Hello,

We are a young company selling automation to analytical laboratories. Our first pilot labs still weigh, dissolve, mix and cap samples by hand. We need an enclosed automated sample preparation cabinet that does this unattended overnight. The first units must reach users soon, and we expect changes after that. Plan for 20 a year.

It handles 2 ml screw vials (12 x 32 mm), 15 ml tubes (17 x 118 mm) and 20 ml jars (26 x 48 mm), moving up to 0.5 kg besides its own gripping gear. At least 90 vials should be loaded at once, and finished vials leave in a plate of microplate footprint (127.76 x 85.48 mm). It must weigh to 0.1 mg, dose powder, and dose three solvents from 1 litre GL45 bottles.

The space is 1,350 mm wide, 1,050 mm deep and 2,350 mm high, on an indoor floor that takes 400 kg. Supply is 230 V, 16 A, and the cabinet may draw 1,100 W. The building provides suction through a 150 mm duct behind it. Solvent vapour must stay away from the electrical equipment. A leak of 6 litres must be contained, and a leak or lost suction must stop the run. EN 61010-1 applies.

People load it through an opening at least 800 mm wide and 240 mm high. Opening any guard must stop dangerous motion. In a power cut, one person must be able to open the loading window with 50 N or less.

We aim for 60,000 euros per cabinet, parts and assembly, and no more than 15,000 euros of tooling before the first one.

Our contract builder welds, machines, folds sheet and prints plastics. Its suppliers cast, forge, mould, extrude, thermoform, cut gears and glass, coat metal and make circuit boards.

Regards,
Operations, pilot programme

# The design

**Reaching a vial at the far corner**

The job is many small moves between instruments, with at most 0.5 kg in hand. The instruments won't fit side by side on one level, so some go on shelves above the others. That decides the handling. A gantry's vertical ram can't reach under a shelf or tilt a vial. An arm standing on the deck can, but its foot takes the middle of the working area and sits in any spill. I hang a six-axis arm from the ceiling, on the cabinet's centre.

The body is 1,200 x 850 x 1,700 mm, with the deck at 850 and the shoulder axis at 1,477. The rack holds 13 x 8 = 104 vials at 20 mm pitch, and its farthest vial stands 460 mm from the swivel axis. With the gripper upright on a cap, the wrist is 226 mm below the shoulder. Two links of 250 mm reach √(500² - 226²) = 446 mm, plus the shoulder's 20 mm offset on the favourable side: 466 mm. Links of 200 mm would stop at 350. Six millimetres is little, so I shall try that corner first.

At full stretch I estimate, in kilograms times metres from the shoulder: upper arm 2.6 x 0.15, elbow 1.7 x 0.27, forearm 1.4 x 0.43, hand 1.2 x 0.54, gripper 0.75 x 0.72 and payload 0.5 x 0.858. Together that is 30 N m. The same sum gives about 13 N m at the elbow and just under 4 at roll and bend. The swivel is vertical and only accelerates.

Strain-wave reducers with crossed-roller bearings suit these loads. Those of swivel, elbow, roll and bend are hollow and let the wires through. Their ratings decide:

- Shoulder, 100:1: 31 N m rated, 70 peak.
- Swivel and elbow, 50:1 behind a 36:60 belt: 21 rated, 44 peak.
- Roll and bend, 50:1 behind a 32:48 belt: 5 rated, 15 peak.
- Flange, 50:1: 3.3 rated, 8 peak, with the load near its axis.

At 70 % efficiency the large servo's 0.48 N m gives 34 N m at the shoulder and 28 at swivel and elbow. The small servo's 0.095 N m gives 5.0 at roll and bend. Every servo has a brake.

The upper arm is milled from aluminium plate, 28 mm thick, with a pocket that leaves a 6 mm web. It is cranked, with its neck 28° off the line between its two axes, so that the thick forearm can fold to 140°. Its neck is 56 mm wide with a 46 mm pocket: a section modulus of about 8,100 mm³ after rounding its edges. Even the shoulder's full 70 N m gives only 8.7 MPa there. A ball bearing in a side support steadies the shoulder's other side. That support has no dowels; the bearing centres it before its screws are tightened.

Elbow, forearm and hand are hollow, with rooms for motors and wires. Milling them from solid would cut most of the block away, and die-casting tools would consume the tooling money. They are sand-cast in A356, with 2.5 mm of stock on machined faces. Joint covers and motor shells are sintered PA12, because mould tools make no sense at 20 a year and the pilot labs will ask for changes.

The gripper's 0.7 N m motor turns an 18-tooth pinion of module 1 between two racks: 0.7 / 0.009 / 2 = 39 N per jaw before friction. Each jaw runs on its own small rail. The fingertips with their pads are 5.5 mm thick and enter the 7.5 mm between neighbouring caps in the rack. The plate leaves 6.5, so placing vials there is to be tested.

**A frame that keeps still**

The frame is welded steel tube with 2 mm walls; 3 mm would add almost half its weight against the 400 kg limit. It comes as a base and a hood, joined by four M8 screws, so that each is handy to weld and coat. Skins are folded or flat sheet.

Two 40 x 60 beams over an 805 mm span carry the arm through a 20 mm plate. The walls keep the arm from stretching out level, but even the full 30 N m, taken sideways, is only 94 N up on one beam and down on the other, 320 mm apart. Each moves 0.025 mm, which shifts fingertips at the rack, 770 mm below, by about 0.12 mm. Wells of 12.6 mm leave a vial 0.3 mm a side and have a conical mouth.

The deck is 10 mm aluminium plate. Racks and blocks stand on two dowels, one set off by 10 mm, so they go in one way round. Balance and mixer stand on the deck; syringe pump, powder doser and capper stand on the side shelf. These are bought. A stand lets the arm change its grip from cap to body, as it must before the capper can take the cap.

**Solvent on the right, mains on the left**

A steel divider parts the base, and a bulkhead carries it up to the deck's middle bearer, with foam in their joints. PC, controller and switchgear stay left. The bottles stand right, in one vacuum-formed HDPE tray, and the pumps hang on the divider above it. The tray's room is 528 x 778 x 17.3 mm, or 7.1 litres; the bottle carrier's feet take 0.3. The solvent bay breathes through a collar in the deck into the hood, whose air leaves by the roof. The duct bends to the rear, which keeps the top at 2,105 mm. The building provides suction, so the hood needs no fan. A flow switch and a leak sensor stop the run. The pumps and everything electrical in the hood still share the solvent's air, so both sensors must also cut all power there but their own, and be of a kind made for such air. Whether the suction keeps that vapour too thin to ignite has to be worked out for each solvent.

One 10 mm cable feeds the arm. With all servo drives in the base, six leads would twist in the swivel's 15 mm bore. I put three two-axis drives in base, upper arm and forearm instead, on a common 48 V bus, and only two leads pass there. Acetal sleeves keep them off the fast hollow shafts.

**A window that gives way**

The lower pane slides up behind the upper one, driven by two actuators. Self-locking screws fixed to it would hold it simply, but would trap it in a power cut. So two 23 N spring balancers carry all but 1 N of its 47 N, and an acetal friction block grips each rod. The block's spring is compressed by 4 mm at 9.6 N/mm, or 38 N; two rubbing sides at a friction of 0.2 give 15 N. The pair slips on a hand at about 30 N.

With these couplings alone, a firm pull would open the window at any time, and a hand could get in before the arm has stopped. So the sash has the same magnetic lock as the doors, with its safety switch: it holds until the arm stands still and lets go in a power cut. It stands behind the glass on an aluminium angle, 6 mm higher than the sill, and holds a striker screwed to the sash.

**Building and servicing it**

Weld and coat the frames, fit floor, divider and electrical plate, then bolt on the hood and lay the deck. The arm is built on the bench from base to gripper, lowered between the beams and bolted down. Shelves with their stations follow, then the hood's side panels, window, roof, back panels and doors. Each servo has plugs at its drive, so a belt or servo changes without rewiring, except the flange's servo: the gripper's lead runs through it, and its plug must come off the wires first. Pins in the tool flange are pressed in on the bench, where no bearing takes the force.

**Against the brief**

- Space: met. 1,200 wide, 923 deep over handles and mains inlet, 2,105 high.
- 400 kg: to be tested. I estimate 300 kg, perhaps a tenth more.
- 230 V, 1,100 W: met on continuous ratings, missed in the arm's short peaks. PC 300 W, controller 500 W, and 163 W of 24 V loads drawing about 188 W make 988 W. At its peak of 12 A at 48 V, with 2 A at 24 V, the controller gives out 624 W, which makes 1,112 W before its losses. Its peak must be limited to 9 A.
- 0.5 kg: met for static load. With both links level and the gripper hanging, the shoulder needs about 26 N m of its 31. Only the full stretch, which the walls prevent, would take 30. The accelerations that its 70 N m peak allows have to be worked out.
- 90 vials: met, 104 in the rack, or 103 if the corner one proves out of reach. Tubes, jars, bottles and plate footprint: their seats fit; the arm's slanted grips on the tubes are to be tested.
- Unattended overnight: to be tested, as the time for a full rack isn't known yet. The plate takes 24 finished vials; the rest can go back into the rack and wait there until someone changes the plate.
- Opening: met, 990 wide and 269 high above the sill, or 263 above the window's lock.
- 50 N by hand: to be tested with the window's lock, whose magnet may still cling; 30 N calculated without it.
- 6 litres: met, 6.8 under the bottles once the cabinet is levelled.
- 150 mm duct: met, the bend's rear end has an outside diameter of 150 mm.
- Vapour: missed at pumps, arm and stations; the barrier before PC, controller and switchgear is to be tested. The job below leaves the first three in that air; whether the labs allow it is still to be asked.
- Guard stops: to be tested.
- Leak and suction stops, and EN 61010-1: missed until the job below is done. Either sensor stops the run, but leaves power on in the solvent's air. A leak on the deck stays behind its rim and reaches neither, so a third must go there. EN 61010-1 also asks for a risk assessment, and for tests of earthing, insulation and heat.
- Powder and three solvents: to be tested; a doser and three pumps are there.
- 0.1 mg: to be tested. The balance shares a frame with arm and mixer, which should stand still while it weighs, and its shield is open at the top to the hood's draught. If readings wander, it needs a lid that opens for the arm.
- 60,000 and 15,000 euros: not costed, which must be done before release. Printed covers, sand castings, laser-cut sheet and sawn tube serve both.

I accept some limits. Above 3,000 rpm the large servos give only 150 W, so full torque and top speed don't come together. With the upper arm level, the controller must bar the swivel's last 40°, where the arm would meet that axis's motor. Racks and plates are changed by hand.

One job comes next. It isn't in the model that follows yet, and it holds up its release: replace the two sensors, add a leak sensor on the deck, have all three switch off hood and solvent bay, the arm's 48 V included, and do the vapour sum. For that sum I need the labs' solvents and the air flow that the building draws.

design.py (build123d, millimetres) builds the pieces and their assembly, and ends with product, the parts list, where each made piece names the folder of its shop programs. Its other words: bodies: what moves as one, the first standing still; joins: how the copies of a body hold; joints: a tree, each at 0 in the pose drawn; stops: copies that meet at the end of a range; loops: pins that close a linkage; couples: gears, screws, belts and cables; cables: drawn only; order: each copy with the way it comes from, and how far; show: about six seconds of the product at work; along: threaded on before the wire is fixed; yearly: how many are made in a year; spec: the ratings, loads, sizes and flows of such a product; drives: what moves each axis; tools: tool points with their payload; tolerances: datums, sizes and fits that matter, by piece. Part 1 of 6:

FILE: design.py
"""Automated sample preparation cabinet with a ceiling-hung six-axis arm."""

import math
from collections import defaultdict
from contextlib import contextmanager
from functools import cache
from types import SimpleNamespace as Sizes

from build123d import *


# ---------------------------------------------------------------- cabinet sizes
WIDTH, DEPTH, HEIGHT = 1200, 850, 1700
TUBE, TUBE_WALL, TUBE_CORNER = 45, 2, 3
BAND, SLIM = 95, 20  # height of the hood's rails; depth of its rear posts
FLOOR_GAP, BASE_TOP, HOOD_FOOT, HOOD_TOP = 50, 750, 755, 1600
SKIN, PLATE = 1.5, 2  # the two sheet thicknesses
OUT_X, OUT_Y = WIDTH / 2, DEPTH / 2
IN_X, IN_Y = OUT_X - TUBE, OUT_Y - TUBE
POST_X, POST_Y = OUT_X - TUBE / 2, OUT_Y - TUBE / 2
SILL, DOOR_HEAD = FLOOR_GAP + TUBE, BASE_TOP - TUBE
DECK, LINTEL = HOOD_FOOT + BAND, HOOD_TOP - BAND
FLOOR, FLOOR_DEPTH = SILL + PLATE, 2 * POST_Y + 24
BASE_MID, HOOD_MID = (FLOOR_GAP + BASE_TOP) / 2, (HOOD_FOOT + HOOD_TOP) / 2
HOOD_SIDE, HOOD_SIDE_Y = DEPTH - TUBE - SLIM, (TUBE - SLIM) / 2
FOOT_X, FOOT_Y, FOOT_PLATE = 548, 372, 6
PANEL_FLANGE, PANEL_GAP, BAY_GAP = 35, 2, 3  # the gaps beside a side panel and over the bays' walls, which foam strips close
PANEL_SCREWS, BACK_SCREWS = (-220, 0, 220), (-300, -100, 100, 300)  # heights about a post's middle
FLOOR_SCREWS, FLOOR_BEARERS = (-450, -150, 150, 450), (-300, 0, 300)
HOOD_BOLT, WELD_NUT, WELD_NUT_PILOT = 300, (14, 6.5), 10.5  # DIN 929 M8: flats and height, and the hole that centres it
VENTS, VENT_PITCH, VENT_SLOT, VENT_Z = 46, 16, (7, 100), 918
WINDOW_X, WINDOW_SILL, FASCIA_X, FASCIA_TOP = 495, 890, 548, 1618
GUIDE_X, GUIDE_DEPTH, GUIDE_SCREW_X, GUIDE_SCREWS = 528, 32, 541, (-250, 0, 250)
GUIDE_GAP = 5  # at each end of a guide: room for the weld beads, the coat and the frame's scatter
LINTEL_SCREWS = [(x, z) for x in (-GUIDE_SCREW_X, -465, -279, -93, 93, 279, 465, GUIDE_SCREW_X) for z in (1518, 1590)]
JAMB_SCREWS = (905, 1184, 1250, 1380, 1434)
PANE, PANE_X, PANE_PLAY, PANE_FOOT, SASH_TOP, SASH_Y, SASH_LIFT = 5, 534, 2, 1165, 1200, -415.5, 300
SILL_ANGLE, SILL_SCREWS, BUFFER = (25, WINDOW_SILL - DECK, 3), [(x, -405) for x in (-480, -240, 0, 240, 480)], 6
SASH_FOOT = DECK + SILL_ANGLE[2] + BUFFER
GUARD_AT, GUARD_SCREW, GUARD_WAY_X = (-355, -390.5), 20, -445  # the sash's lock, which is of the doors' kind
GUARD_RISE, GUARD_BACK, LOCK_ANGLE = 46, -381, (18, 42, 3)  # the lock's upper face over the deck; the back of its angle, and that angle's foot, height and thickness
LIFT_X, LIFT_Y, LIFT_Z, LIFT_BODY, LIFT_SCREWS, LIFT_FORK, SASH_SPARE = 515, -368, 876, 24, (1545, 1580), 10, 3
LIFT_FIXINGS, MAGNET_FIXING, GLASS_WASHER = (11, 28), 44, 0.8  # heights of the screws through the sash
BALANCER_AT, BALANCER, BALANCER_SCREWS, ROPE_OUT, ROPE_PIN = (470, 1552), 64, [(-26, 26), (26, 26)], (24, -38), 26  # behind the lintel
SLIP = Sizes(width=22, waist=14, ends=(-8, 31), lip=3, play=1, pad=5, wire=1, coil=5, turns=10.5, free=17, fitted=13)  # the sash's friction couplings
PULL_X, PULL, PULL_LENGTH, PULL_RISE, PULL_SCREW = 120, (20, 3), 120, 5, 45  # the ledges inside the sash's foot
FINGER_GRIND, FINGER_GRIND_AT = (70, 16, 1.5), (240, 920)  # well clear of the striker's holes
LIGHT_WIDTH, LIGHT_THICK = 51.5, 8
LED_ROOM, LED_LENGTH, TAPE_WIDTH, TAPE_THICK = 24, HOOD_TOP - DECK - 40, 4, 1  # foam tape beside the LEDs lets the diffuser grow along its post
ROOF_SLOPE, ROOF_KNEE, ROOF_BRACKET_Y, ROOF_SCREW_Z = 15, 1620, 280, 1578
DUCT, DUCT_WALL, DUCT_BEND, DUCT_Z, DUCT_SCREW_Z = 150, 2, 150, 2030, 1735
SPIGOT, SPIGOT_WALL = 145, 2  # it stands on the roof, and the duct slides over it with play
BEAM, BEAM_X, BEAM_BOLT = (40, 60), 160, 70
ARM_MOUNT, ARM_PLATE, ARM_PLATE_Y = HOOD_TOP + BEAM[1], 20, (-115, 185)
AIR_WAY_X, AIR_WAY_Y, CLIP_Y, CLIP_REACH = 135, (-80, 135), 215, 16
AIR_SENSOR_AT, AIR_SENSOR, AIR_SCREW = (10, -98), (36, 22, 12), 13
LUG_X, HOOD_LUG_Z = (-492, -470), 778  # where each frame is earthed
BUTTON_Z, BUTTON_X, KEY_X, STOP_X = 797, (144, 190, 334, 380), 420, 460
DOOR, DOOR_GAP, DOOR_EDGE = 6, 4, 3
HINGE_X, HINGE_Z, HINGE_SIZE, HINGE_PITCH = 553, (155, 640), (36, 6, 80), 40
HINGE_Y, HINGE_HOLE = -OUT_Y - HINGE_SIZE[1], POST_X - HINGE_X
HANDLE_X, HANDLE_Z, HANDLE_LENGTH, HANDLE_OUT, HANDLE_BAR, HOLDER, STRIP = 175, 654, 312, 41, 25, 35, 4
LOCK_X, LOCK_Y, LOCK_LENGTH, LOCK_SCREWS, STRIKER_SCREW = 155, -405, 147, (-55, 55), 20
DIVIDER_X, DIVIDER_SCREW_X, DIVIDER_FLANGE = 6, -12, 30
DIVIDER_Y, BAY_SEAL, BAND_SEAL, BAND_PLUG, FOAM_SQUEEZE = (-417.5, OUT_Y - PANEL_GAP), (20, 6), 20, 60, 1  # the vapour barrier between the bays
ENTRY_AT, ENTRY_SIZE, ENTRY_SCREW = (100, 752), (92, 60), 54  # where the leads pass the bulkhead
ENTRY_HOLES = [(y, z, 5 if k < 5 else 4) for k, (y, z) in enumerate((14 * i, 14 * j) for i in (2.5, 1.5, 0.5, -0.5, -1.5, -2.5) for j in (1.5, 0.5, -0.5, -1.5))]
GEAR_PLATE_X, GEAR_PLATE_WIDTH, DIN_Z, DIN_LENGTH = -300, 470, 560, 440
DECK_THICK, DECK_BEARERS, DECK_SCREWS = 10, (-525, 0, 525), (-300, 0, 300)
SHELF, REAR_SHELF, REAR_SHELF_Y, SHELF_SCREWS = 12, 1095, 60, (-480, -240, 0, 240, 480)
SIDE_SHELF, SIDE_SHELF_X, SIDE_SHELF_Y, SIDE_SCREWS = 1165, 300, (-330, 370), (-320, -20, 220, 350)
PILLARS = [(325, 100), (325, 340)]

# ---------------------------------------------------------------- stations: where they stand, and their sizes
RACK_AT, RACK_GRID, RACK_PITCH, RACK_SIZE, RACK_PINS = (-275, -165), (13, 8), 20, (300, 180, 22), 140
VIAL, VIAL_SEAT, WELL, WELL_LEAD, WELL_DEPTH, KEYING = (12, 32), 10, 12.6, (1.5, 30), 12, 10  # KEYING: one dowel of each block is set off
WELL_AT, WELL_SIZE, WELL_PINS = [(150, -218), (284, -218)], (127.76, 85.48, 70), 57  # microplate footprint, ANSI/SLAS 1
TUBES_AT, TUBES_SIZE, TUBES_GRID, TUBES_PITCH, TUBES_PINS = (185, 3), (130, 66, 85), (4, 2), 30, 57
JARS_AT, CUP_AT, NEST_AT = [(45, -142), (56, -250)], (457, -183), (452, 100)
BALANCE_AT, MIXER_AT, SYRINGE_AT, CAPPER_AT, DOSER_AT = (195, -83), (440, -160), (508, 100), (400, -115), (520, -235)
STATION_SCREW, CAPPER_REACH, CAPPER_Z, SYRINGE_STROKE = 30, 120, 1250, 60
CHUCK_OPEN, CHUCK_RANGE = 12, (-6.5, 4)  # the capper's jaws take caps from 11 to 32
TUBE_WELL, JAR_WELL, DOSER_FACE, SPOUT, SPOUT_LENGTH = 17.5, 26.6, -34, (-14, 30, 76), 26
NEEDLE_ARM, NEEDLE_RISE, NEEDLE_SCREWS = (40, 20, 4), 191, [(-7, 12), (7, 12)]  # an angle on the doser's face
TUBE_SLOT, TUBE_SLOT_END = 26, (440, -262)  # in the side shelf
STAND_AT, STAND_SIZE, CAPPER_NOTCH = (-400, -15), (36, 80, 80), 80
STAND_WELLS = [(WELL, -29, 8), (TUBE_WELL, -8, 40), (JAR_WELL, 21, 12)]  # diameter, y and depth
SHELF_WAY, ROBOT_WAY, DECK_VENT, LEAD_WAY_Z = (480, 250), (-470, 215), (380, 300), 775  # holes for cables, and for the solvent bay's air
STATION_WAYS, RISER_GLAND, ROBOT_GLAND, STATION_GLAND, VENT_COLLAR = [(285, -83), (440, -70)], 40, 32, 24, 50
BUTTON_GLAND, BAND_GLAND, BAND_GLAND_DEPTH, BAND_LANE = 32, 22, 4, 5  # in the control band's rear wall
PC_AT, PC_SIZE, CONTROLLER_AT = (-194, -170), (188, 420, 435), (-300, 215)
CARRIER_X, CARRIER_LENGTH, CARRIER_BAR, CARRIER_RISE, CHEEK = 235, 384, (110, 25), 240, 20
TRAY_FLOOR, TRAY_WALL, TRAY_HEIGHT, TRAY_AT, LEAK_AT = (528, 778), 2.7, 20, (282, -3), (70, 220)
TRAY_Z = FLOOR + 0.1  # the formed sheet's free side comes out that much thicker
CARRIERS = [(-325, 145), (-45, 240)]  # y of the bottles and underside of each base bar
BOTTLE, BOTTLE_PITCH, BOTTLE_SEAT = 95, 125, 4
PUMPS = [(y, 600) for y in (130, 220, 310)]

# ---------------------------------------------------------------- arm sizes
# In each link's frame z runs outward along the link and x along its pitch axis; the belts lie on the +x side.
POSE = Sizes(swivel=6, shoulder=-84, elbow=94, roll=-22, bend=37, flange=20)
RANGES = Sizes(swivel=(-170, 170), shoulder=(-85, 90), elbow=(0, 140), roll=(-140, 140), bend=(-120, 120), flange=(-360, 360))  # from the arm hanging straight
SHOULDER_DROP, SHOULDER_OFFSET = 183, -20
UPPER_ARM, FOREARM = 250, 250
CHEEK_IN, CHEEK_FLOOR, CHEEK_OUT, LINK_GAP = 24, 30, 52, 1  # faces of the upper arm and of the forearm's cheek
BARREL_FACE = CHEEK_IN - LINK_GAP
HUB, WRIST_HUB, ELBOW_TUBE, FOREARM_TUBE, NOSE = 100, 84, 105, 102, 72
ELBOW_BACK, HAND_BACK, CAST_WALL, COVER = -56, -52, 4.5, 5
ELBOW_NECK, ELBOW_END, ROLL_FACE, ROLL_SEAM, FOREARM_SEAM, DOME, DOME_RISE = 52, 88, 100, 113, 147, 160, 36
SEAM, ROLL_GROOVE, CHEEK_SEAM = (2, 0.6), 99, 226  # width and depth of the grooves round the roll housing and across the forearm's cheek
ELBOW_SEAT, FOREARM_SEAT, ELBOW_SCREW_Z, FOREARM_SCREW_Z = 96, 93, 81, 131
HAND_FLAT, HAND_END, GEARHEAD_FACE, RING_END, TOOL_FACE = 82, 100, 94, 120, 129
GRIP, GRIP_WALL, GRIP_NECK, GRIP_SPIGOT, GRIP_HEAD, GRIP_FACE, JAW_TOP, FINGER_TIP = 45, 2.5, 135, 12, 262, 282, 307, 365
MODULE, PINION_TEETH, RACK_LENGTH, RACK_BACK, RACK_THICK, JAW_STROKE, JAW_OPEN, JAW_END = 1, 18, 28, 22.7, 8, 6, 11, 29
LARGE = Sizes(side=40, pcd=46, m=4, flange=5, pilot=30, shaft=8, nose=25, bore=0, stator=45, brake=22, encoder=18,  # servo
              od=80, body=16, out=64, length=30, fixed_pcd=68, out_pcd=52, fixed_pilot=48, out_pilot=36, hollow=(25, 19),  # reducer
              teeth=(36, 60), plate=6, slots=31, sleeve=(18, 15), barb=0.3, outlet=(27.5, -9.5))
SMALL = Sizes(side=28, pcd=33, m=3, flange=4, pilot=20, shaft=8, nose=18, bore=5.3, stator=30, brake=14, encoder=14,
              od=62, body=14, out=50, length=26, fixed_pcd=52, out_pcd=40, fixed_pilot=38, out_pilot=26, hollow=(18, 13),
              teeth=(32, 48), plate=3, slots=24, sleeve=(12, 10), barb=0.2, outlet=(14.5, -51))
PILOT, INPUT_END, BELT_PLANE, BELT_PITCH, BELT_WIDTH = 3, 24, 19, 2, 6  # measured back from a reducer's fixed face
LONG_BELT, ROLL_BELT, BEND_BELT, PULLEY_RIM = 122, 30, 80, 3.5  # centre distances; what a pulley's flanges add to its diameter
ARM_FOOT, ARM_FOOT_Y, BASE_FLOOR, SWIVEL_FACE, SWIVEL_HUB = 125, (-176, 106), 38, 44, 116
ARM_SCREWS, ARM_DOWELS = [(-55, -168), (55, -168), (-55, 98), (55, 98)], [(56, -146), (-36, 98)]
# Axes 1 to 5 meet a stop pin this many degrees beyond their range, and are set to zero against it; the tool flange is set by its own pin
OVERRUN, STOP_PLAY = 2, 0.25
PIN_OVER, STOP_HOLE, DOWEL_HOLE = 0.01, 4.98, 5.98  # stop pins and dowels that only their fit holds are ground to m6, and their holes reamed under size
SWIVEL_STOP, SHOULDER_STOP, ELBOW_STOP, ROLL_STOP, BEND_STOP = 49, 44.5, 44.5, 39, 35  # radii of the pins
LARGE_DRIVE, SMALL_DRIVE, DRIVE_FOOT = (26, 56, 16), (40, 34, 9), 4  # each serves two axes
LARGE_DRIVE_HOLES, SMALL_DRIVE_HOLES = [(-8, 14), (8, -14)], [(-14, 6), (14, 6)]
BASE_DRIVE_AT, BASE_DRIVE_TURN, UPPER_DRIVE_AT, FORE_DRIVE_AT = (34, -66), -3, 64, 203
# Every lead ends in a power plug and a signal plug, which pass a bore one behind the other: across corners 12.1 for bores from 12.6, and 9.6 for those of 10
POWER_PLUG, SMALL_PLUG, SIGNAL_PLUG, PLUG_SEAT, PLUG_WALL, PLUG_TIGHT = (11, 5), (8.5, 4.5), (9, 3.2), 7, 1, 0.04
LARGE_PORT, SMALL_PORT, SOCKET_BLOCK = (6.5, 10), (22.5, 16), (11, 16, 22)  # a lead's lane and height at its drive; the small drive's sockets stand beside the belt
BELT_GAP, BELT_ROOF, GUARD_WALL, GUARD_FOOT = 2, 19, 1.2, 3  # the belts' guards
LONG_GUARD_SCREWS, BEND_GUARD_SCREWS = [(62, 0), (87, 0)], [(13, -22.5), (13, 22.5)]
LONG_TIE, BEND_TIE, BEND_TIE_ANGLE = 99, 22, 30  # where the leads are tied to the guards, from the driven pulley
TIE, WIDE_TIE, NARROW_TIE = (1.8, 0.75), (7, 4), (3, 3)  # a tie's section, and the bundles that it holds
LEAD_NOTCH, LEAD_NOTCH_Z, LEAD_CLIP_X, LEAD_CLIP_REACH = 8.5, 155, 18, 9  # where the leads pass the forearm's wall
SWIVEL_TOP, SWIVEL_THICK, SHOULDER_WALL, CROSSING = SWIVEL_FACE + LARGE.length, 16, -22, 112
HOUSING_TOP, SHOULDER_FACE = SWIVEL_TOP + SWIVEL_THICK, CHEEK_IN - LARGE.length
SUPPORT = (58, 78)
KNEE_ANGLE, KNEE_HUB = 28, 80  # the crank that lets the forearm fold
KNEE = (LONG_BELT * math.sin(math.radians(KNEE_ANGLE)), UPPER_ARM - LONG_BELT * math.cos(math.radians(KNEE_ANGLE)))
LEG_ANGLE, BELT_ANGLE, SHELL_EAR = math.degrees(math.atan2(KNEE[1], KNEE[0])), KNEE_ANGLE - 90, 47
LEAD_HOLE, LEAD_BUSH, OUTLET = 29, 15, 7  # a large servo's lead passes the wall beyond its pulley, outside the belt
ROLL_SERVO = ROLL_FACE - 32
BOARD, GRIP_BOARD, GRIP_BOARD_HOLES, IO_BOARD, IO_BOARD_HOLES = 1.6, 38, [(-14, 0), (14, 0)], (120, 80), [(x, y) for x in (-55, 55) for y in (-35, 35)]
IO_BOARD_AT, PLUG, GRIP_PLUGS = (-400, 400), 8, {"arm": (0, 0), "encoder": (-6, 13), "motor": (7, 13)}
GRIP_LOOP = Sizes(x=16, y=-14, low=21, high=62)  # the spare length of the motor's leads lies beside it; heights over the board
IO_PLUGS = {"lights": (-43, 33), "left sash": (-26, 33), "right sash": (-6, 33), "buttons": (14, 33), "air": (31, 33),
            "supply": (-43, -33), "guard": (-31, -33), "pump 1": (-19, -33), "pump 2": (-7, -33), "pump 3": (5, -33), "leak": (24, -33)}
IO_MODULE, IO_USB, CONTROLLER_SOCKETS = (38, 0), (62, 0, 14), (ROBOT_WAY[0] - CONTROLLER_AT[0], -120, -70)

# ---------------------------------------------------------------- features
X, Y, Z = Vector(1, 0, 0), Vector(0, 1, 0), Vector(0, 0, 1)
CUT, SIDES = Mode.SUBTRACT, (-1, 1)
PITCH = {2: 0.4, 2.5: 0.45, 3: 0.5, 4: 0.7, 5: 0.8, 6: 1, 8: 1.25, 12: 1.75}
CLEAR = {2: 2.4, 2.5: 2.9, 3: 3.4, 4: 4.5, 5: 5.5, 6: 6.6, 8: 9}
CAP_HEAD = {2: 3.8, 2.5: 4.5, 3: 5.5, 4: 7, 5: 8.5, 6: 10, 8: 13}


def polar(r, angle, about=(0, 0)):
    return (about[0] + r * math.cos(math.radians(angle)), about[1] + r * math.sin(math.radians(angle)))


def ring(pcd, count, start=0, about=(0, 0)):
    return [polar(pcd / 2, start + 360 * k / count, about) for k in range(count)]


def grid(counts, pitch):
    return [((i - (counts[0] - 1) / 2) * pitch, (j - (counts[1] - 1) / 2) * pitch) for i in range(counts[0]) for j in range(counts[1])]


def pair(at, dx=0, dy=0):
    return [(at[0] + s * dx, at[1] + s * dy) for s in SIDES]


def span(size, middle=0):
    return (middle - size / 2, middle + size / 2)


def on_x(x, points):
    return [(x, y, z) for y, z in points]


def on_y(y, points):
    return [(x, y, z) for x, z in points]


def on_z(z, points):
    return [(x, y, z) for x, y in points]


def hull(*circles):
    """The outline that a belt would take round circles (x, y, r), listed anticlockwise; r = 0 is a corner."""
    lines = []
    for (x0, y0, r0), (x1, y1, r1) in zip(circles, circles[1:] + circles[:1]):
        normal = math.degrees(math.atan2(y1 - y0, x1 - x0) - math.acos((r0 - r1) / math.hypot(x1 - x0, y1 - y0)))
        lines.append((polar(r0, normal, (x0, y0)), polar(r1, normal, (x1, y1)), normal))
    with BuildSketch() as s:
        with BuildLine():
            for (x, y, r), before, after in zip(circles, lines[-1:] + lines[:-1], lines):
                if r:
                    ThreePointArc(before[1], polar(r, before[2] + (after[2] - before[2]) % 360 / 2, (x, y)), after[0])
                Line(after[0], after[1])
        make_face()
    return s.sketch


def oblong(x, y, r=0):
    return hull((x[0] + r, y[0] + r, r), (x[1] - r, y[0] + r, r), (x[1] - r, y[1] - r, r), (x[0] + r, y[1] - r, r))


def disc(d, at=(0, 0)):
    with BuildSketch() as s, Locations(at):
        Circle(d / 2)
    return s.sketch


def outline(points, r=0):
    with BuildSketch() as s:
        Polygon(*points, align=None)
        if r:
            fillet(s.vertices(), r)
    return s.sketch


def slab(sketch, levels, plane=Plane.XY, mode=Mode.ADD):
    """A sketch extruded between two levels along the plane's normal."""
    return extrude(plane.offset(min(levels)) * sketch, abs(levels[1] - levels[0]), dir=plane.z_dir, mode=mode)


def block(x, y, z, r=0, mode=Mode.ADD):
    return slab(oblong(sorted(x), sorted(y), r), z, mode=mode)


def rods(d, points, way, length, mode=Mode.ADD):
    add([Solid.make_cylinder(d / 2, length, Plane(p, z_dir=way)) for p in points], mode=mode)


def drill(d, points, way, depth):
    rods(d, points, way, depth, CUT)


def tap(m, points, way, depth):
    """Blind tapped holes; the core runs on for three pitches."""
    drill(m, points, way, depth)
    drill(round(m - PITCH[m], 1), points, way, depth + 3 * PITCH[m])


def counterbore(m, points, way, depth, sunk):
    drill(CLEAR[m], points, way, depth)
    drill(CAP_HEAD[m] + 1, points, way, sunk)


def countersink(m, points, way, depth, sunk=0.0):
    """For ISO 10642 heads, which lie `sunk` below the face."""
    drill(CLEAR[m], points, way, depth)
    r = 1.12 * m + sunk
    add([Solid.make_cone(r + 1, 1, r, Plane(Vector(p) - way, z_dir=way)) for p in points], mode=CUT)


def lead_in(d, points, way, depth, angle):
    """A conical mouth on holes of diameter d."""
    flare = depth * math.tan(math.radians(angle))
    add([Solid.make_cone(d / 2 + flare, d / 2, depth, Plane(p, z_dir=way)) for p in points], mode=CUT)


def lathe(profile, plane=Plane.XY, mode=Mode.ADD):
    """Revolves (diameter, height) points about the plane's normal."""
    section = Plane(plane.origin, plane.x_dir, -plane.y_dir) * outline([(d / 2, z) for d, z in profile])
    return revolve(section, Axis(plane.origin, plane.z_dir), mode=mode)


def stop_track(radius, pin, angles, about=(0, 0)):
    """The groove that a stop pin sweeps between two angles, and the overrun beyond each."""
    beyond = OVERRUN - math.degrees(STOP_PLAY / radius)
    start, end, half = min(angles) - beyond, max(angles) + beyond, pin / 2 + STOP_PLAY
    with BuildSketch() as s:
        with BuildLine():
            for r in (radius - half, radius + half):
                ThreePointArc(*[polar(r, a, about) for a in (start, (start + end) / 2, end)])
            for a, way in ((start, -90), (end, 90)):
                ThreePointArc(polar(radius - half, a, about), polar(half, a + way, polar(radius, a, about)), polar(radius + half, a, about))
        make_face()
    return s.sketch


def steps(*rows):
    """Profile points of a stepped shaft from (diameter, from, to) rows."""
    return [point for d, a, b in rows for point in ((d, a), (d, b))]


def box_tube(w, h, length, plane, wall=TUBE_WALL, corner=TUBE_CORNER):
    slab(oblong(span(w), span(h), corner), span(length), plane)
    slab(oblong(span(w - 2 * wall), span(h - 2 * wall), corner - wall), span(length), plane, CUT)


def fold(start, end, out, up, t, leg, angle=90):
    """Bends a flange toward `up` from the sheet's lower edge start-end, inside radius t. Returns the flange's far edge, to bend on from."""
    start, end = Vector(start), Vector(end)
    edge = Face(Wire.make_polygon([start, end, end + up * t, start + up * t]))
    axis = Axis(start + up * 2 * t, out.cross(up))
    revolve(edge, axis, angle)
    turn = lambda v: v.rotate(Axis((0, 0, 0), axis.direction), angle)
    if leg:
        extrude(edge.rotate(axis, angle), leg, dir=turn(out))
    return [axis.position + turn(p - axis.position) + turn(out) * leg for p in (start, end)] + [turn(out), turn(up)]


def tray(w, h, t, flanges):
    """A panel, outer face on z = 0, with flanges of these outside heights on its +x, +y, -x and -y edges."""
    half = [w / 2 - 2 * t * bool(flanges[0]), h / 2 - 2 * t * bool(flanges[1])]
    block(span(2 * half[0]), span(2 * half[1]), (0, t))
    for k, (out, high) in enumerate(zip((X, Y, -X, -Y), flanges)):
        along = Z.cross(out) * half[1 - k % 2]
        if high:
            fold(out * half[k % 2] - along, out * half[k % 2] + along, out, Z, t, high - 2 * t)


def threads(m, points, way, depth, male=False, pitch=None):
    return [{"male": male, "d": m, "pitch": pitch or PITCH[m], "from": list(p), "to": list(Vector(p) + way * depth)} for p in points]


# ---------------------------------------------------------------- frames: welded tube
def nuts(m, face, offset, spots):
    """Rivet nuts in the wall that looks toward `face`, `offset` from the piece's middle."""
    return [(m, Vector(p) + face * offset, face) for p in spots]


def along(axis, stations):
    return [axis * s for s in stations]


HALF, LINTEL_MID, BAY_HEIGHT, BAY_MID = TUBE / 2, LINTEL + BAND / 2, DOOR_HEAD - BAY_GAP - FLOOR, (DOOR_HEAD - BAY_GAP + FLOOR) / 2
LINER_SCREWS, DIN_SCREWS, PUMP_SCREW = (-470, -250, 250, 470), span(DIN_LENGTH - 16), 36
SHELF_BEARER_Y = (-OUT_Y + GUIDE_DEPTH + 1, OUT_Y)
DIVIDER_LENGTH, DIVIDER_MID = DIVIDER_Y[1] - DIVIDER_Y[0], sum(DIVIDER_Y) / 2
RIVET_NUTS = {
    "Door post": nuts(5, -Y, HALF, along(Z, [z - BASE_MID + s * HINGE_PITCH / 2 for z in HINGE_Z for s in SIDES])) + nuts(5, Y, HALF, along(Z, PANEL_SCREWS)),
    "Back post": nuts(5, -Y, HALF, along(Z, PANEL_SCREWS)) + nuts(5, Y, HALF, along(Z, BACK_SCREWS)),
    "Sill rail": nuts(5, Z, HALF, along(X, [*FLOOR_SCREWS, DIVIDER_SCREW_X])),
    "Door rail": nuts(5, -Z, HALF, [X * DIVIDER_SCREW_X] + [(s * LOCK_X + x, LOCK_Y + 12 + POST_Y, 0) for s in SIDES for x in LOCK_SCREWS]),
    "Back rail": nuts(5, -Z, HALF, along(X, [*FLOOR_SCREWS[:2], DIVIDER_SCREW_X])) + nuts(5, -Y, HALF, [X * LUG_X[0]]),
    "Rear band": nuts(5, -Y, HALF, [(LUG_X[1], 0, HOOD_LUG_Z - DECK + BAND / 2)]),
    "Control band": nuts(4, Z, BAND / 2, [(x, y + POST_Y, 0) for x, y in SILL_SCREWS + pair(GUARD_AT, GUARD_SCREW)]),
    "Beam": nuts(5, Z, BEAM[1] / 2, [Y * (CLIP_Y - CLIP_REACH)]),
    "Shelf rail": nuts(5, Z, HALF, along(X, SHELF_SCREWS)),
    "Window post": nuts(5, Y, HALF, along(Z, PANEL_SCREWS)) + nuts(5, X, HALF, along(Z, GUIDE_SCREWS)),
    "Slim post": nuts(5, -Y, SLIM / 2, along(Z, PANEL_SCREWS)) + nuts(5, Y, SLIM / 2, along(Z, BACK_SCREWS)),
    "Rear lintel": nuts(5, Z, BAND / 2, along(X, LINER_SCREWS)),
    "Lintel": nuts(5, Z, BAND / 2, along(X, LINER_SCREWS)) + nuts(4, -Y, HALF, [(x, 0, z - LINTEL_MID) for x, z in LINTEL_SCREWS])
    + nuts(5, Y, HALF, [(s * LIFT_X, 0, z - LINTEL_MID) for s in SIDES for z in LIFT_SCREWS])
    + nuts(5, Y, HALF, [(s * BALANCER_AT[0] + x, 0, BALANCER_AT[1] + z - LINTEL_MID) for s in SIDES for x, z in BALANCER_SCREWS]),
    "Side lintel": nuts(5, X, HALF, [(0, s * ROOF_BRACKET_Y, ROOF_SCREW_Z - LINTEL_MID) for s in SIDES]),
    "Deck bearer": nuts(5, Z, HALF, along(Y, DECK_SCREWS)),
    "Shelf bearer": nuts(5, Z, HALF, along(Y, [y - sum(SHELF_BEARER_Y) / 2 for y in SIDE_SCREWS])),
    "Divider": nuts(4, -Z, 0, [(DIVIDER_MID - y, z - BAY_MID + s * PUMP_SCREW, 0) for y, z in PUMPS for s in SIDES])
    + nuts(5, -X, DIVIDER_LENGTH / 2, [(0, BASE_MID + z - BAY_MID, DIVIDER_X - DIVIDER_SCREW_X) for z in PANEL_SCREWS]),
    "Gear plate": nuts(4, -Z, 0, [(x, DIN_Z - BAY_MID, 0) for x in DIN_SCREWS])
    + nuts(3, -Z, 0, [(GEAR_PLATE_X - IO_BOARD_AT[0] + x, IO_BOARD_AT[1] - BAY_MID + y, 0) for x, y in IO_BOARD_HOLES])}
RIVET_BODY = {3: 5.1, 4: 6.1, 5: 7.1}


def rivet_holes(piece):
    for m, point, face in RIVET_NUTS.get(piece, []):
        drill(RIVET_BODY[m], [point], -face, TUBE_WALL)


def member(piece, w, h, length, plane):
    with BuildPart() as p:
        box_tube(w, h, length, plane)
        rivet_holes(piece)
    return p.part


def bolt_holes(points, high):
    """M8 through the upper wall; the head passes the lower one."""
    drill(CLEAR[8], on_z(high / 2, points), -Z, TUBE_WALL)
    drill(15, on_z(-high / 2, points), Z, TUBE_WALL)


def make_door_post():
    return member("Door post", TUBE, TUBE, BASE_TOP - FLOOR_GAP, Plane.XY)


def make_back_post():
    return member("Back post", TUBE, TUBE, BASE_TOP - FLOOR_GAP, Plane.XY)


def make_sill_rail():
    return member("Sill rail", TUBE, TUBE, 2 * IN_X, Plane.YZ)


def make_door_rail():
    return member("Door rail", TUBE, TUBE, 2 * IN_X, Plane.YZ)


def make_back_rail():
    return member("Back rail", TUBE, TUBE, 2 * IN_X, Plane.YZ)


def make_shelf_rail():
    return member("Shelf rail", TUBE, TUBE, 2 * IN_X, Plane.YZ)


def make_cross_rail():
    return member("Cross rail", TUBE, TUBE, 2 * IN_Y, Plane.XZ)


def make_bolting_rail():
    with BuildPart() as p:
        add(make_cross_rail())
        bolt_holes([(0, s * HOOD_BOLT) for s in SIDES], TUBE)
    return p.part


BULKHEAD_TOP = DECK - DECK_THICK - TUBE - BAY_GAP


def make_bulkhead():
    """Carries the divider on up to the deck's middle bearer, so that no vapour reaches the switchgear; x runs to the front, y up, z to the left."""
    foot, middle = DOOR_HEAD + 2 * PLATE, (-ENTRY_AT[0], ENTRY_AT[1])
    with BuildPart() as p:
        half = [(IN_Y, foot), (IN_Y, BASE_TOP), (IN_Y - PANEL_GAP, HOOD_FOOT), (IN_Y - PANEL_GAP, BULKHEAD_TOP)]
        slab(outline(half + [(-y, z) for y, z in half[::-1]]), (0, PLATE))
        fold((-IN_Y, foot, 0), (IN_Y, foot, 0), -Y, Z, PLATE, DIVIDER_FLANGE - 2 * PLATE)
        block(span(ENTRY_SIZE[0], middle[0]), span(ENTRY_SIZE[1], middle[1]), (0, PLATE), 3, CUT)
        drill(CLEAR[4], on_z(0, pair(middle, ENTRY_SCREW)), Z, PLATE)
    return p.part


def make_cable_entry():  # its split isn't drawn
    with BuildPart() as p:
        block(span(2 * ENTRY_SCREW + 12), span(ENTRY_SIZE[1] + 14), (0, 8), 5)
        drill(CLEAR[4], on_z(0, pair((0, 0), ENTRY_SCREW)), Z, 8)
        for x, y, d in ENTRY_HOLES:
            drill(d, [(x, y, 0)], Z, 8)
    return p.part


def make_foam_strip(width, length, thick, screws=()):
    with BuildPart() as p:
        block(span(width), span(length), (0, thick))
        for x, y in screws:
            drill(CLEAR[5], [(x, y, 0)], Z, thick)
    return p.part


def make_bay_seal():
    """Sponge strip round the divider's solvent side. It presses on floor, rails, back and door, and laps the joint with the bulkhead."""
    (wide, thick), give = BAY_SEAL, FOAM_SQUEEZE
    front, rear, low, high = -OUT_Y + DOOR - give, OUT_Y + give, FLOOR - give, DOOR_HEAD - BAY_GAP / 2 + wide / 2
    with BuildPart() as p:
        with BuildSketch(Plane.YZ):
            add(oblong((front, rear), (SILL - TUBE_CORNER / 2, high)))
            add(oblong((front + wide, rear - wide), (low + wide, high - wide)), mode=CUT)
            add(oblong(span(FLOOR_DEPTH - 2 * give), (0, low)), mode=CUT)
            add(oblong((POST_Y, DEPTH), (DOOR_HEAD + TUBE_CORNER / 2, BASE_TOP)), mode=CUT)
            with Locations(*[(s * POST_Y, z) for s in SIDES for z in (SILL - HALF, DOOR_HEAD + HALF)]):
                RectangleRounded(TUBE - 2 * give, TUBE - 2 * give, TUBE_CORNER - give, mode=CUT)
        extrude(amount=thick)
    return p.part


def make_band_seal():
    """Foam round the lower inner edge of a band: it closes the bulkhead's end, and the gap between the two frames."""
    inner, outer, foot, top = IN_Y - PANEL_GAP - FOAM_SQUEEZE, OUT_Y - TUBE_CORNER, BASE_TOP - 2 * FOAM_SQUEEZE, BULKHEAD_TOP - FOAM_SQUEEZE
    with BuildPart() as p:
        with BuildSketch(Plane.YZ):
            Polygon((IN_Y - FOAM_SQUEEZE, foot), (outer, foot), (outer, top), (inner, top), (inner, HOOD_FOOT), align=None)
            add(oblong((IN_Y, OUT_Y), (HOOD_FOOT, DECK), TUBE_CORNER), mode=CUT)
        extrude(amount=BAND_SEAL / 2, both=True)
    return p.part


def make_band_plug():
    """Resin, foamed into the coated control band through a button's hole, up to the bulkhead's plane."""
    with BuildPart() as p:
        slab(oblong(span(TUBE - 2 * TUBE_WALL), span(BAND - 2 * TUBE_WALL), TUBE_CORNER - TUBE_WALL), span(BAND_PLUG), Plane.YZ)
    return p.part


def make_foot_plate():
    with BuildPart() as p:
        block(span(84), span(84), (-FOOT_PLATE, 0), 8)
        drill(12, [(0, 0, 0)], -Z, FOOT_PLATE)
    return p.part


def make_foot():
    with BuildPart() as p:
        lathe([(0, 0), (74, 0), (76, 2), (76, 11), (70, 15), (26, 18), (20, 24), (12, 24), (12, 80), (0, 80)])
    return p.part


def make_window_post():
    """Symmetric about its middle, so that it serves the right side upside down."""
    with BuildPart() as p:
        add(member("Window post", TUBE, TUBE, HOOD_TOP - HOOD_FOOT, Plane.XY))
        drill(10, [(0, -HALF, 0)], Y, TUBE_WALL)  # the light's lead
        drill(26, [(HALF, 0, s * (HOOD_MID - BUTTON_Z)) for s in SIDES], -X, TUBE_WALL)
    return p.part


def make_slim_post():
    return member("Slim post", TUBE, SLIM, HOOD_TOP - HOOD_FOOT, Plane.XY)


def make_rear_band():
    return member("Rear band", TUBE, BAND, 2 * IN_X, Plane.YZ)


def make_control_band():
    spots = [(x, BUTTON_Z - HOOD_FOOT - BAND / 2) for x in (*BUTTON_X, KEY_X, STOP_X)]
    with BuildPart() as p:
        add(member("Control band", TUBE, BAND, 2 * IN_X, Plane.YZ))
        drill(9, [(GUARD_WAY_X, GUARD_AT[1] + POST_Y, BAND / 2)], -Z, TUBE_WALL)  # lead of the sash's lock
        drill(22.3, on_y(-HALF, spots), Y, TUBE_WALL)  # IEC 60947-5-1 mounting holes
        drill(BUTTON_GLAND, on_y(HALF, spots), -Y, TUBE_WALL)  # their ring nuts go in here
        drill(BAND_GLAND, [(x, HALF, LEAD_WAY_Z - HOOD_FOOT - BAND / 2) for x in DECK_BEARERS[::2]], -Y, TUBE_WALL)  # leads of the lights and the sash
    return p.part


def make_rear_lintel():
    return member("Rear lintel", TUBE, BAND, 2 * IN_X, Plane.YZ)


def make_lintel():
    return member("Lintel", TUBE, BAND, 2 * IN_X, Plane.YZ)


def make_side_band():
    with BuildPart() as p:
        box_tube(TUBE, BAND, HOOD_SIDE, Plane.XZ)
        drill(18, [(0, s * HOOD_BOLT - HOOD_SIDE_Y, -BAND / 2) for s in SIDES], Z, TUBE_WALL)  # the pads' nuts stand through these
    return p.part


def make_side_lintel():
    return member("Side lintel", TUBE, BAND, HOOD_SIDE, Plane.XZ)


def make_hood_pad():
    """Its nut is welded on first; then it is welded under the side band, with the nut inside the tube."""
    with BuildPart() as p:
        block(span(30), span(60), (0, HOOD_FOOT - BASE_TOP), 4)
        drill(WELD_NUT_PILOT, [(0, 0, 0)], Z, HOOD_FOOT - BASE_TOP)
    return p.part


def make_weld_nut():
    with BuildPart() as p:
        add(make_nut(8, *WELD_NUT))
        lathe(steps((WELD_NUT_PILOT - 0.1, -0.9, 0), (8.4, 0, -0.9)))
    return p.part


def make_deck_bearer():
    return member("Deck bearer", TUBE, TUBE, 2 * IN_Y, Plane.XZ)


def make_shelf_bearer():
    return member("Shelf bearer", SLIM, TUBE, SHELF_BEARER_Y[1] - SHELF_BEARER_Y[0], Plane.XZ)


def make_beam():
    with BuildPart() as p:
        box_tube(*BEAM, 2 * POST_Y + 15, Plane.XZ)
        bolt_holes([(0, s * BEAM_BOLT) for s in SIDES], BEAM[1])
        rivet_holes("Beam")
    return p.part


# ---------------------------------------------------------------- panels
def side_panel(w, h):
    tray(w, h, SKIN, [PANEL_FLANGE, 14] * 2)
    for s in SIDES:
        drill(CLEAR[5], [(s * w / 2, y, TUBE / 2) for y in PANEL_SCREWS], -s * X, SKIN)


def make_base_panel():
    with BuildPart() as p:
        side_panel(2 * IN_Y - 2 * PANEL_GAP, DOOR_HEAD - SILL - 2 * PANEL_GAP)
    return p.part


def make_vent_panel():
    with BuildPart() as p:
        side_panel(HOOD_SIDE - 2 * PANEL_GAP, LINTEL - DECK - 2 * PANEL_GAP)
        with BuildSketch(), Locations((0, VENT_Z - HOOD_MID)), GridLocations(VENT_PITCH, 1, VENTS, 1):
            SlotOverall(VENT_SLOT[1], VENT_SLOT[0], rotation=90)
        extrude(amount=SKIN, mode=CUT)
    return p.part


INLET_AT, INLET_SCREW, STUD, EARTH_RISE = (150, -105), 34, 5.2, 40  # on the base's back, behind the electrical bay
FAN_AT, FAN, FAN_THICK, FAN_SCREWS = (320, -105), 120, 25, grid((2, 2), 105)
BACK_EARTH = (INLET_AT[0] + 80, INLET_AT[1])


def make_hood_back(height=HOOD_TOP - HOOD_FOOT):
    with BuildPart() as p:
        block(span(WIDTH - 6), span(height - 6), (0, SKIN), 3)
        drill(CLEAR[5], [(s * POST_X, y, 0) for s in SIDES for y in BACK_SCREWS], Z, SKIN)
    return p.part


def make_base_back():
    with BuildPart() as p:
        add(make_hood_back(BASE_TOP - FLOOR_GAP))
        block(span(50, INLET_AT[0]), span(70, INLET_AT[1]), (0, SKIN), 2, CUT)
        drill(CLEAR[4], [(INLET_AT[0] + s * INLET_SCREW, INLET_AT[1], 0) for s in SIDES], Z, SKIN)
        drill(STUD, on_z(0, [BACK_EARTH]), Z, SKIN)
        drill(CLEAR[5], [(-DIVIDER_SCREW_X, z, 0) for z in PANEL_SCREWS], Z, SKIN)
        drill(CLEAR[4], [(FAN_AT[0] + x, FAN_AT[1] + y, 0) for x, y in FAN_SCREWS], Z, SKIN)
        with BuildSketch():
            with Locations((280, 220)), GridLocations(VENT_PITCH, 1, 16, 1):  # the solvent bay has none: it breathes into the hood
                SlotOverall(VENT_SLOT[1], VENT_SLOT[0], rotation=90)
            with Locations(FAN_AT), GridLocations(11, 1, 8, 1):
                SlotOverall(VENT_SLOT[1], VENT_SLOT[0], rotation=90)
        extrude(amount=SKIN, mode=CUT)
    return p.part


def make_floor():
    with BuildPart() as p:
        block(span(2 * IN_X - 4), span(FLOOR_DEPTH), (0, PLATE), 3)
        drill(CLEAR[5], [(x, s * POST_Y, 0) for x in (*FLOOR_SCREWS, DIVIDER_SCREW_X) for s in SIDES], Z, PLATE)
    return p.part


def make_divider():
    """The base's back is screwed to its rear flange over a foam strip; x runs to the front, y up, z to the left."""
    with BuildPart() as p:
        tray(DIVIDER_LENGTH, BAY_HEIGHT, PLATE, [14] + [DIVIDER_FLANGE] * 3)
        for s in SIDES:
            drill(CLEAR[5], [(DIVIDER_MID + x, s * BAY_HEIGHT / 2, DIVIDER_X - DIVIDER_SCREW_X) for x in (-POST_Y, POST_Y)], -s * Y, PLATE)
        rivet_holes("Divider")
    return p.part


def make_gear_plate():
    """The electrical plate: x runs to the left, y up, z to the rear."""
    with BuildPart() as p:
        tray(GEAR_PLATE_WIDTH, BAY_HEIGHT, PLATE, [0, PANEL_FLANGE] * 2)
        for s in SIDES:
            drill(CLEAR[5], [(GEAR_PLATE_X - x, s * BAY_HEIGHT / 2, TUBE / 2) for x in FLOOR_SCREWS[:2]], -s * Y, PLATE)
        rivet_holes("Gear plate")
        drill(STUD, [(0, EARTH_RISE, 0)], Z, PLATE)
        block((GEAR_PLATE_X + INLET_AT[0] - 45, GEAR_PLATE_X + FAN_AT[0] + 65), span(FAN, BASE_MID + FAN_AT[1] - BAY_MID), (0, PLATE), 10, CUT)  # inlet and fan
    return p.part


def make_liner():
    middle = sum(LINER_SCREWS[2:]) / 2
    with BuildPart() as p:
        block(span(350), span(2 * POST_Y + 20), (0, SKIN), 3)
        drill(CLEAR[5], [(x - middle, s * POST_Y, 0) for x in LINER_SCREWS[2:] for s in SIDES], Z, SKIN)
        drill(ROBOT_GLAND, [(ROBOT_WAY[0] + middle, ROBOT_WAY[1], 0)], Z, SKIN)
    return p.part


FASCIA_SCREWS = LINTEL_SCREWS + [(s * GUIDE_SCREW_X, z) for s in SIDES for z in JAMB_SCREWS]


def make_fascia():
    with BuildPart() as p:
        block(span(2 * FASCIA_X), (0, FASCIA_TOP - DECK), (0, SKIN))
        block(span(2 * WINDOW_X), (WINDOW_SILL - DECK, LINTEL - DECK), (0, SKIN), 3, CUT)
        drill(CLEAR[4], [(x, z - DECK, 0) for x, z in FASCIA_SCREWS], Z, SKIN)
    return p.part


def make_roof():
    """Its top lies on z = 0."""
    t, high, slope = SKIN, HEIGHT - HOOD_TOP, math.radians(ROOF_SLOPE)
    drop = HEIGHT - ROOF_KNEE
    brow = -OUT_Y + drop * math.tan(slope)
    lost = [2 * t * math.tan(math.radians(a / 2)) for a in (90 - ROOF_SLOPE, ROOF_SLOPE)]  # straight length that each front bend takes
    x, front, rear = OUT_X - 2 * t, brow + lost[0], OUT_Y - 2 * t
    with BuildPart() as p:
        block((-x, x), (front, rear), (-t, 0))
        fold((-x, rear, 0), (x, rear, 0), Y, -Z, t, high - 2 * t)
        brim = fold((-x, front, 0), (x, front, 0), -Y, -Z, t, drop / math.cos(slope) - sum(lost), 90 - ROOF_SLOPE)
        fold(*brim, t, high - drop - lost[1], ROOF_SLOPE)
        for s in SIDES:
            fold((s * x, front, 0), (s * x, rear, 0), s * X, -Z, t, 0)
            cheek = [(rear, -2 * t), (front, -2 * t), (-OUT_Y + t, -drop), (-OUT_Y + t, -high), (rear, -high)]
            slab(outline(cheek), (s * (OUT_X - t), s * OUT_X), Plane.YZ)
        drill(SPIGOT - 2 * SPIGOT_WALL, [(0, 0, 0)], -Z, t)
    return p.part

def make_roof_bracket():
    """Its origin lies under the roof, in the plane of the side lintel."""
    with BuildPart() as p:
        block((2 * PLATE, 35), span(60), (-PLATE, 0))
        fold((2 * PLATE, -30, 0), (2 * PLATE, 30, 0), -X, -Z, PLATE, HEIGHT - ROOF_SCREW_Z + 10)
        drill(CLEAR[5], [(0, 0, ROOF_SCREW_Z - HEIGHT + SKIN)], X, PLATE)
    return p.part


DUCT_SCREWS = [(*polar(DUCT / 2, a), DUCT_SCREW_Z - HEIGHT) for a in (-30, 150)]


def make_spigot():
    with BuildPart() as p:
        lathe(steps((SPIGOT, 0, 50), (SPIGOT - 2 * SPIGOT_WALL, 50, 0)))
        for x, y, z in DUCT_SCREWS:
            drill(2.4, [(x, y, z)], -Vector(x, y).normalized(), 8)
    return p.part


def make_duct():
    rise = DUCT_Z - HEIGHT
    with BuildPart() as p:
        with BuildLine(Plane.YZ) as path:
            FilletPolyline((0, 3), (0, rise), (OUT_Y, rise), radius=DUCT_BEND)
        with BuildSketch(Plane.XY.offset(3)):
            Circle(DUCT / 2)
            Circle(DUCT / 2 - DUCT_WALL, mode=CUT)
        sweep(path=path.line)
        for x, y, z in DUCT_SCREWS:
            drill(CLEAR[3], [(x, y, z)], -Vector(x, y).normalized(), 4)
    return p.part


# ---------------------------------------------------------------- window and lights
def make_sash_guide(side):
    """Its origin lies on the post, at the front and at half height; side is -1 on the left."""
    edge, groove, height = side * (GUIDE_X - IN_X), side * (PANE_X + PANE_PLAY - IN_X), LINTEL - DECK - 2 * GUIDE_GAP
    with BuildPart() as p:
        block((edge, 0), (0, GUIDE_DEPTH), span(height))
        block((edge, groove), span(PANE + 0.6, SASH_Y + PANE / 2 + OUT_Y), span(height), mode=CUT)
        slab(oblong(sorted((edge - side * 10, groove)), (PANE_FOOT - HOOD_MID, height), 3), (-PANE - 0.3, 0), Plane.XZ, CUT)
        tap(4, [(side * (GUIDE_SCREW_X - IN_X), 0, z - HOOD_MID) for z in JAMB_SCREWS], Y, 11)
        counterbore(5, [(edge, TUBE / 2, z) for z in GUIDE_SCREWS], side * X, abs(edge), 6)
    return p.part


def make_left_guide():
    return make_sash_guide(-1)


def make_right_guide():
    return make_sash_guide(1)


def make_fixed_pane():
    with BuildPart() as p:
        block(span(2 * PANE_X), (0, LINTEL - PANE_FOOT - PANE_PLAY), (0, PANE), 4)
    return p.part


PULL_HOLES = pair((0, (PULL[0] - PULL[1]) / 2), PULL_SCREW)
PULL_FIXINGS = [(s * PULL_X + x, SASH_FOOT + PULL_RISE + z) for s in SIDES for x, z in PULL_HOLES]
SASH_FIXINGS = [(s * LIFT_X, LIFT_Z + z) for s in SIDES for z in LIFT_FIXINGS] + pair((GUARD_AT[0], SASH_FOOT + MAGNET_FIXING), GUARD_SCREW)


def make_sash():
    with BuildPart() as p:
        block(span(2 * PANE_X), (0, SASH_TOP - SASH_FOOT), (0, PANE), 4)
        drill(6, [(x, z - SASH_FOOT, 0) for x, z in SASH_FIXINGS + PULL_FIXINGS], Z, PANE)
        with BuildSketch(Plane.XY.offset(PANE)), Locations(*pair((0, FINGER_GRIND_AT[1] - SASH_FOOT), FINGER_GRIND_AT[0])):
            SlotOverall(*FINGER_GRIND[:2])  # finger grips, ground before toughening
        extrude(amount=-FINGER_GRIND[2], mode=CUT)
    return p.part


def make_sash_pull():
    """The fingers hook over it to draw the raised sash down."""
    leg, t = PULL
    with BuildPart() as p:
        slab(outline([(0, 0), (leg, 0), (leg, t), (t, t), (t, leg), (0, leg)]), span(PULL_LENGTH), Plane.YZ)
        drill(CLEAR[4], [(x, 0, leg - z) for x, z in PULL_HOLES], Y, t)
    return p.part


def make_glass_washer():
    with BuildPart() as p:
        lathe(steps((5.9, 0.5 - PANE, 0), (9, 0, GLASS_WASHER), (4.2, GLASS_WASHER, 0.5 - PANE)))
    return p.part


MAGNET_THREADS = on_y(0, pair((0, MAGNET_FIXING), GUARD_SCREW))


def make_sash_magnet():
    with BuildPart() as p:
        block(span(60), (0, 20), span(14, MAGNET_FIXING), 2)  # its underside meets the lock
        drill(4, MAGNET_THREADS, Y, 8)
    return p.part


def make_sill_angle():
    """Stiffens the fascia's lower edge; its origin lies on the band's upper front edge."""
    w, h, t = SILL_ANGLE
    with BuildPart() as p:
        slab(outline([(0, 0), (w, 0), (w, t), (t, t), (t, h), (0, h)]), span(2 * GUIDE_X - 4), Plane.YZ)
        drill(CLEAR[4], [(x, y + OUT_Y, t) for x, y in SILL_SCREWS], -Z, t)
    return p.part


def make_lock_angle():
    """Carries the sash's lock behind the glass; its origin lies on the control band, at the angle's back."""
    w, h, t = LOCK_ANGLE
    with BuildPart() as p:
        slab(outline([(-w, 0), (0, 0), (0, h), (-t, h), (-t, t), (-w, t)]), span(130), Plane.YZ)
        drill(CLEAR[4], on_z(t, pair((0, GUARD_AT[1] - GUARD_BACK), GUARD_SCREW)), -Z, t)
        drill(CLEAR[5], on_y(0, [(x, GUARD_RISE - 12) for x in LOCK_SCREWS]), -Y, t)
    return p.part


LIFT_REACH, LIFT_FOOT = LIFT_Y - SASH_Y - PANE, LIFT_FORK + SLIP.lip + SASH_LIFT + SASH_SPARE
LIFT_ROD, ROD_END = 10, -SLIP.lip - BUFFER / 2  # the buffer has given half its height before a slip block meets its rod's head


def make_lift_block():
    """A balancer's rope hangs it by a screw in its cross hole; its fork takes the slip block, which floats in it so that the rod bears no side load."""
    with BuildPart() as p:
        block(span(LIFT_BODY), (0, LIFT_REACH + 12), (0, LIFT_FORK))
        block(span(LIFT_BODY), (0, 12), (0, LIFT_FIXINGS[1] + 8))
        block(span(SLIP.waist + 2 * SLIP.play), (LIFT_REACH + SLIP.ends[0] - 2 * SLIP.play, 2 * LIFT_REACH), (0, LIFT_FORK), 4.2, CUT)
        tap(4, [(0, 0, z) for z in LIFT_FIXINGS], Y, 8)
        drill(5, [(-LIFT_BODY / 2, ROPE_PIN, LIFT_FORK / 2)], X, LIFT_BODY)
    return p.part


def make_slip_block():
    """Grips the actuator's rod with 15 N. The pair holds the balanced sash at any height, even if a rope breaks, and slips on a hand at 30 N."""
    cross = (0, SLIP.ends[1], LIFT_FORK / 2)
    with BuildPart() as p:
        block(span(SLIP.width), SLIP.ends, (-SLIP.lip, LIFT_FORK + SLIP.lip))
        for s in SIDES:
            block((s * SLIP.waist / 2, s * SLIP.width), SLIP.ends, span(LIFT_FORK + 0.1, LIFT_FORK / 2), mode=CUT)
        drill(LIFT_ROD + 0.1, [(0, 0, -SLIP.lip)], Z, LIFT_FORK + 2 * SLIP.lip)
        drill(8, [cross], -Y, 11)
        drill(6.8, [cross], -Y, SLIP.ends[1])
    return p.part


def make_slip_pad():
    with BuildPart() as p:
        lathe([(0, 0), (6.1, 0), (6.7, 0.3), (6.7, SLIP.pad - 0.3), (6.1, SLIP.pad), (0, SLIP.pad)])
    return p.part


def make_slip_spring():
    """As fitted, with ground ends: 4 mm short of its free length, it presses with 38 N."""
    with BuildPart() as p:
        with BuildLine():
            coil = Helix(SLIP.fitted / SLIP.turns, SLIP.fitted, SLIP.coil / 2)
        with BuildSketch(Plane(coil @ 0, z_dir=coil % 0)):
            Circle(SLIP.wire / 2)
        sweep(is_frenet=True)
        block(span(2 * SLIP.coil), span(2 * SLIP.coil), (0, SLIP.fitted), mode=Mode.INTERSECT)
    return p.part


def make_balancer():
    """A spring drum in a case that mounts either way round; two of them carry the sash's 47 N."""
    with BuildPart() as p:
        slab(oblong(span(BALANCER), span(BALANCER), 6), span(LIFT_BODY), Plane.XZ)
        rods(8, on_y(0, [ROPE_OUT]), Z, 10)
        drill(CLEAR[5], on_y(LIFT_BODY / 2, BALANCER_SCREWS), -Y, LIFT_BODY)
    return p.part


def make_lift_body():
    with BuildPart() as p:
        block(span(LIFT_BODY), span(LIFT_BODY), (LIFT_FOOT, 1592 - LIFT_Z), 3)
        drill(LIFT_ROD + 0.1, [(0, 0, LIFT_FOOT)], Z, 30)
        drill(14.2, [(0, 0, LIFT_FOOT + 30)], Z, SASH_LIFT + 10)
        drill(CLEAR[5], [(0, LIFT_BODY / 2, z - LIFT_Z) for z in LIFT_SCREWS], -Y, LIFT_BODY)
    return p.part


def make_lift_rod():
    with BuildPart() as p:
        lathe([(0, ROD_END), (LIFT_ROD - 1, ROD_END), *steps((LIFT_ROD, ROD_END + 0.5, LIFT_FOOT + 30), (14, LIFT_FOOT + 30, LIFT_FOOT + 40)), (0, LIFT_FOOT + 40)])
        drill(5, [(0, 0, ROD_END)], Z, 11)
    return p.part


def make_diffuser():
    with BuildPart() as p:
        block(span(LIGHT_WIDTH), span(HOOD_TOP - DECK), (0, LIGHT_THICK))
        block(span(LED_ROOM), span(HOOD_TOP - DECK - 20), (0, 4), 5, CUT)  # room for the LEDs
        block(span(LED_ROOM + 2 * TAPE_WIDTH + 2), span(HOOD_TOP - DECK - 10), (0, TAPE_THICK), 5, CUT)  # bed of the tapes
    return p.part


def make_led_strip():
    with BuildPart() as p:
        block(span(12), span(LED_LENGTH), (0, 2.5))
    return p.part
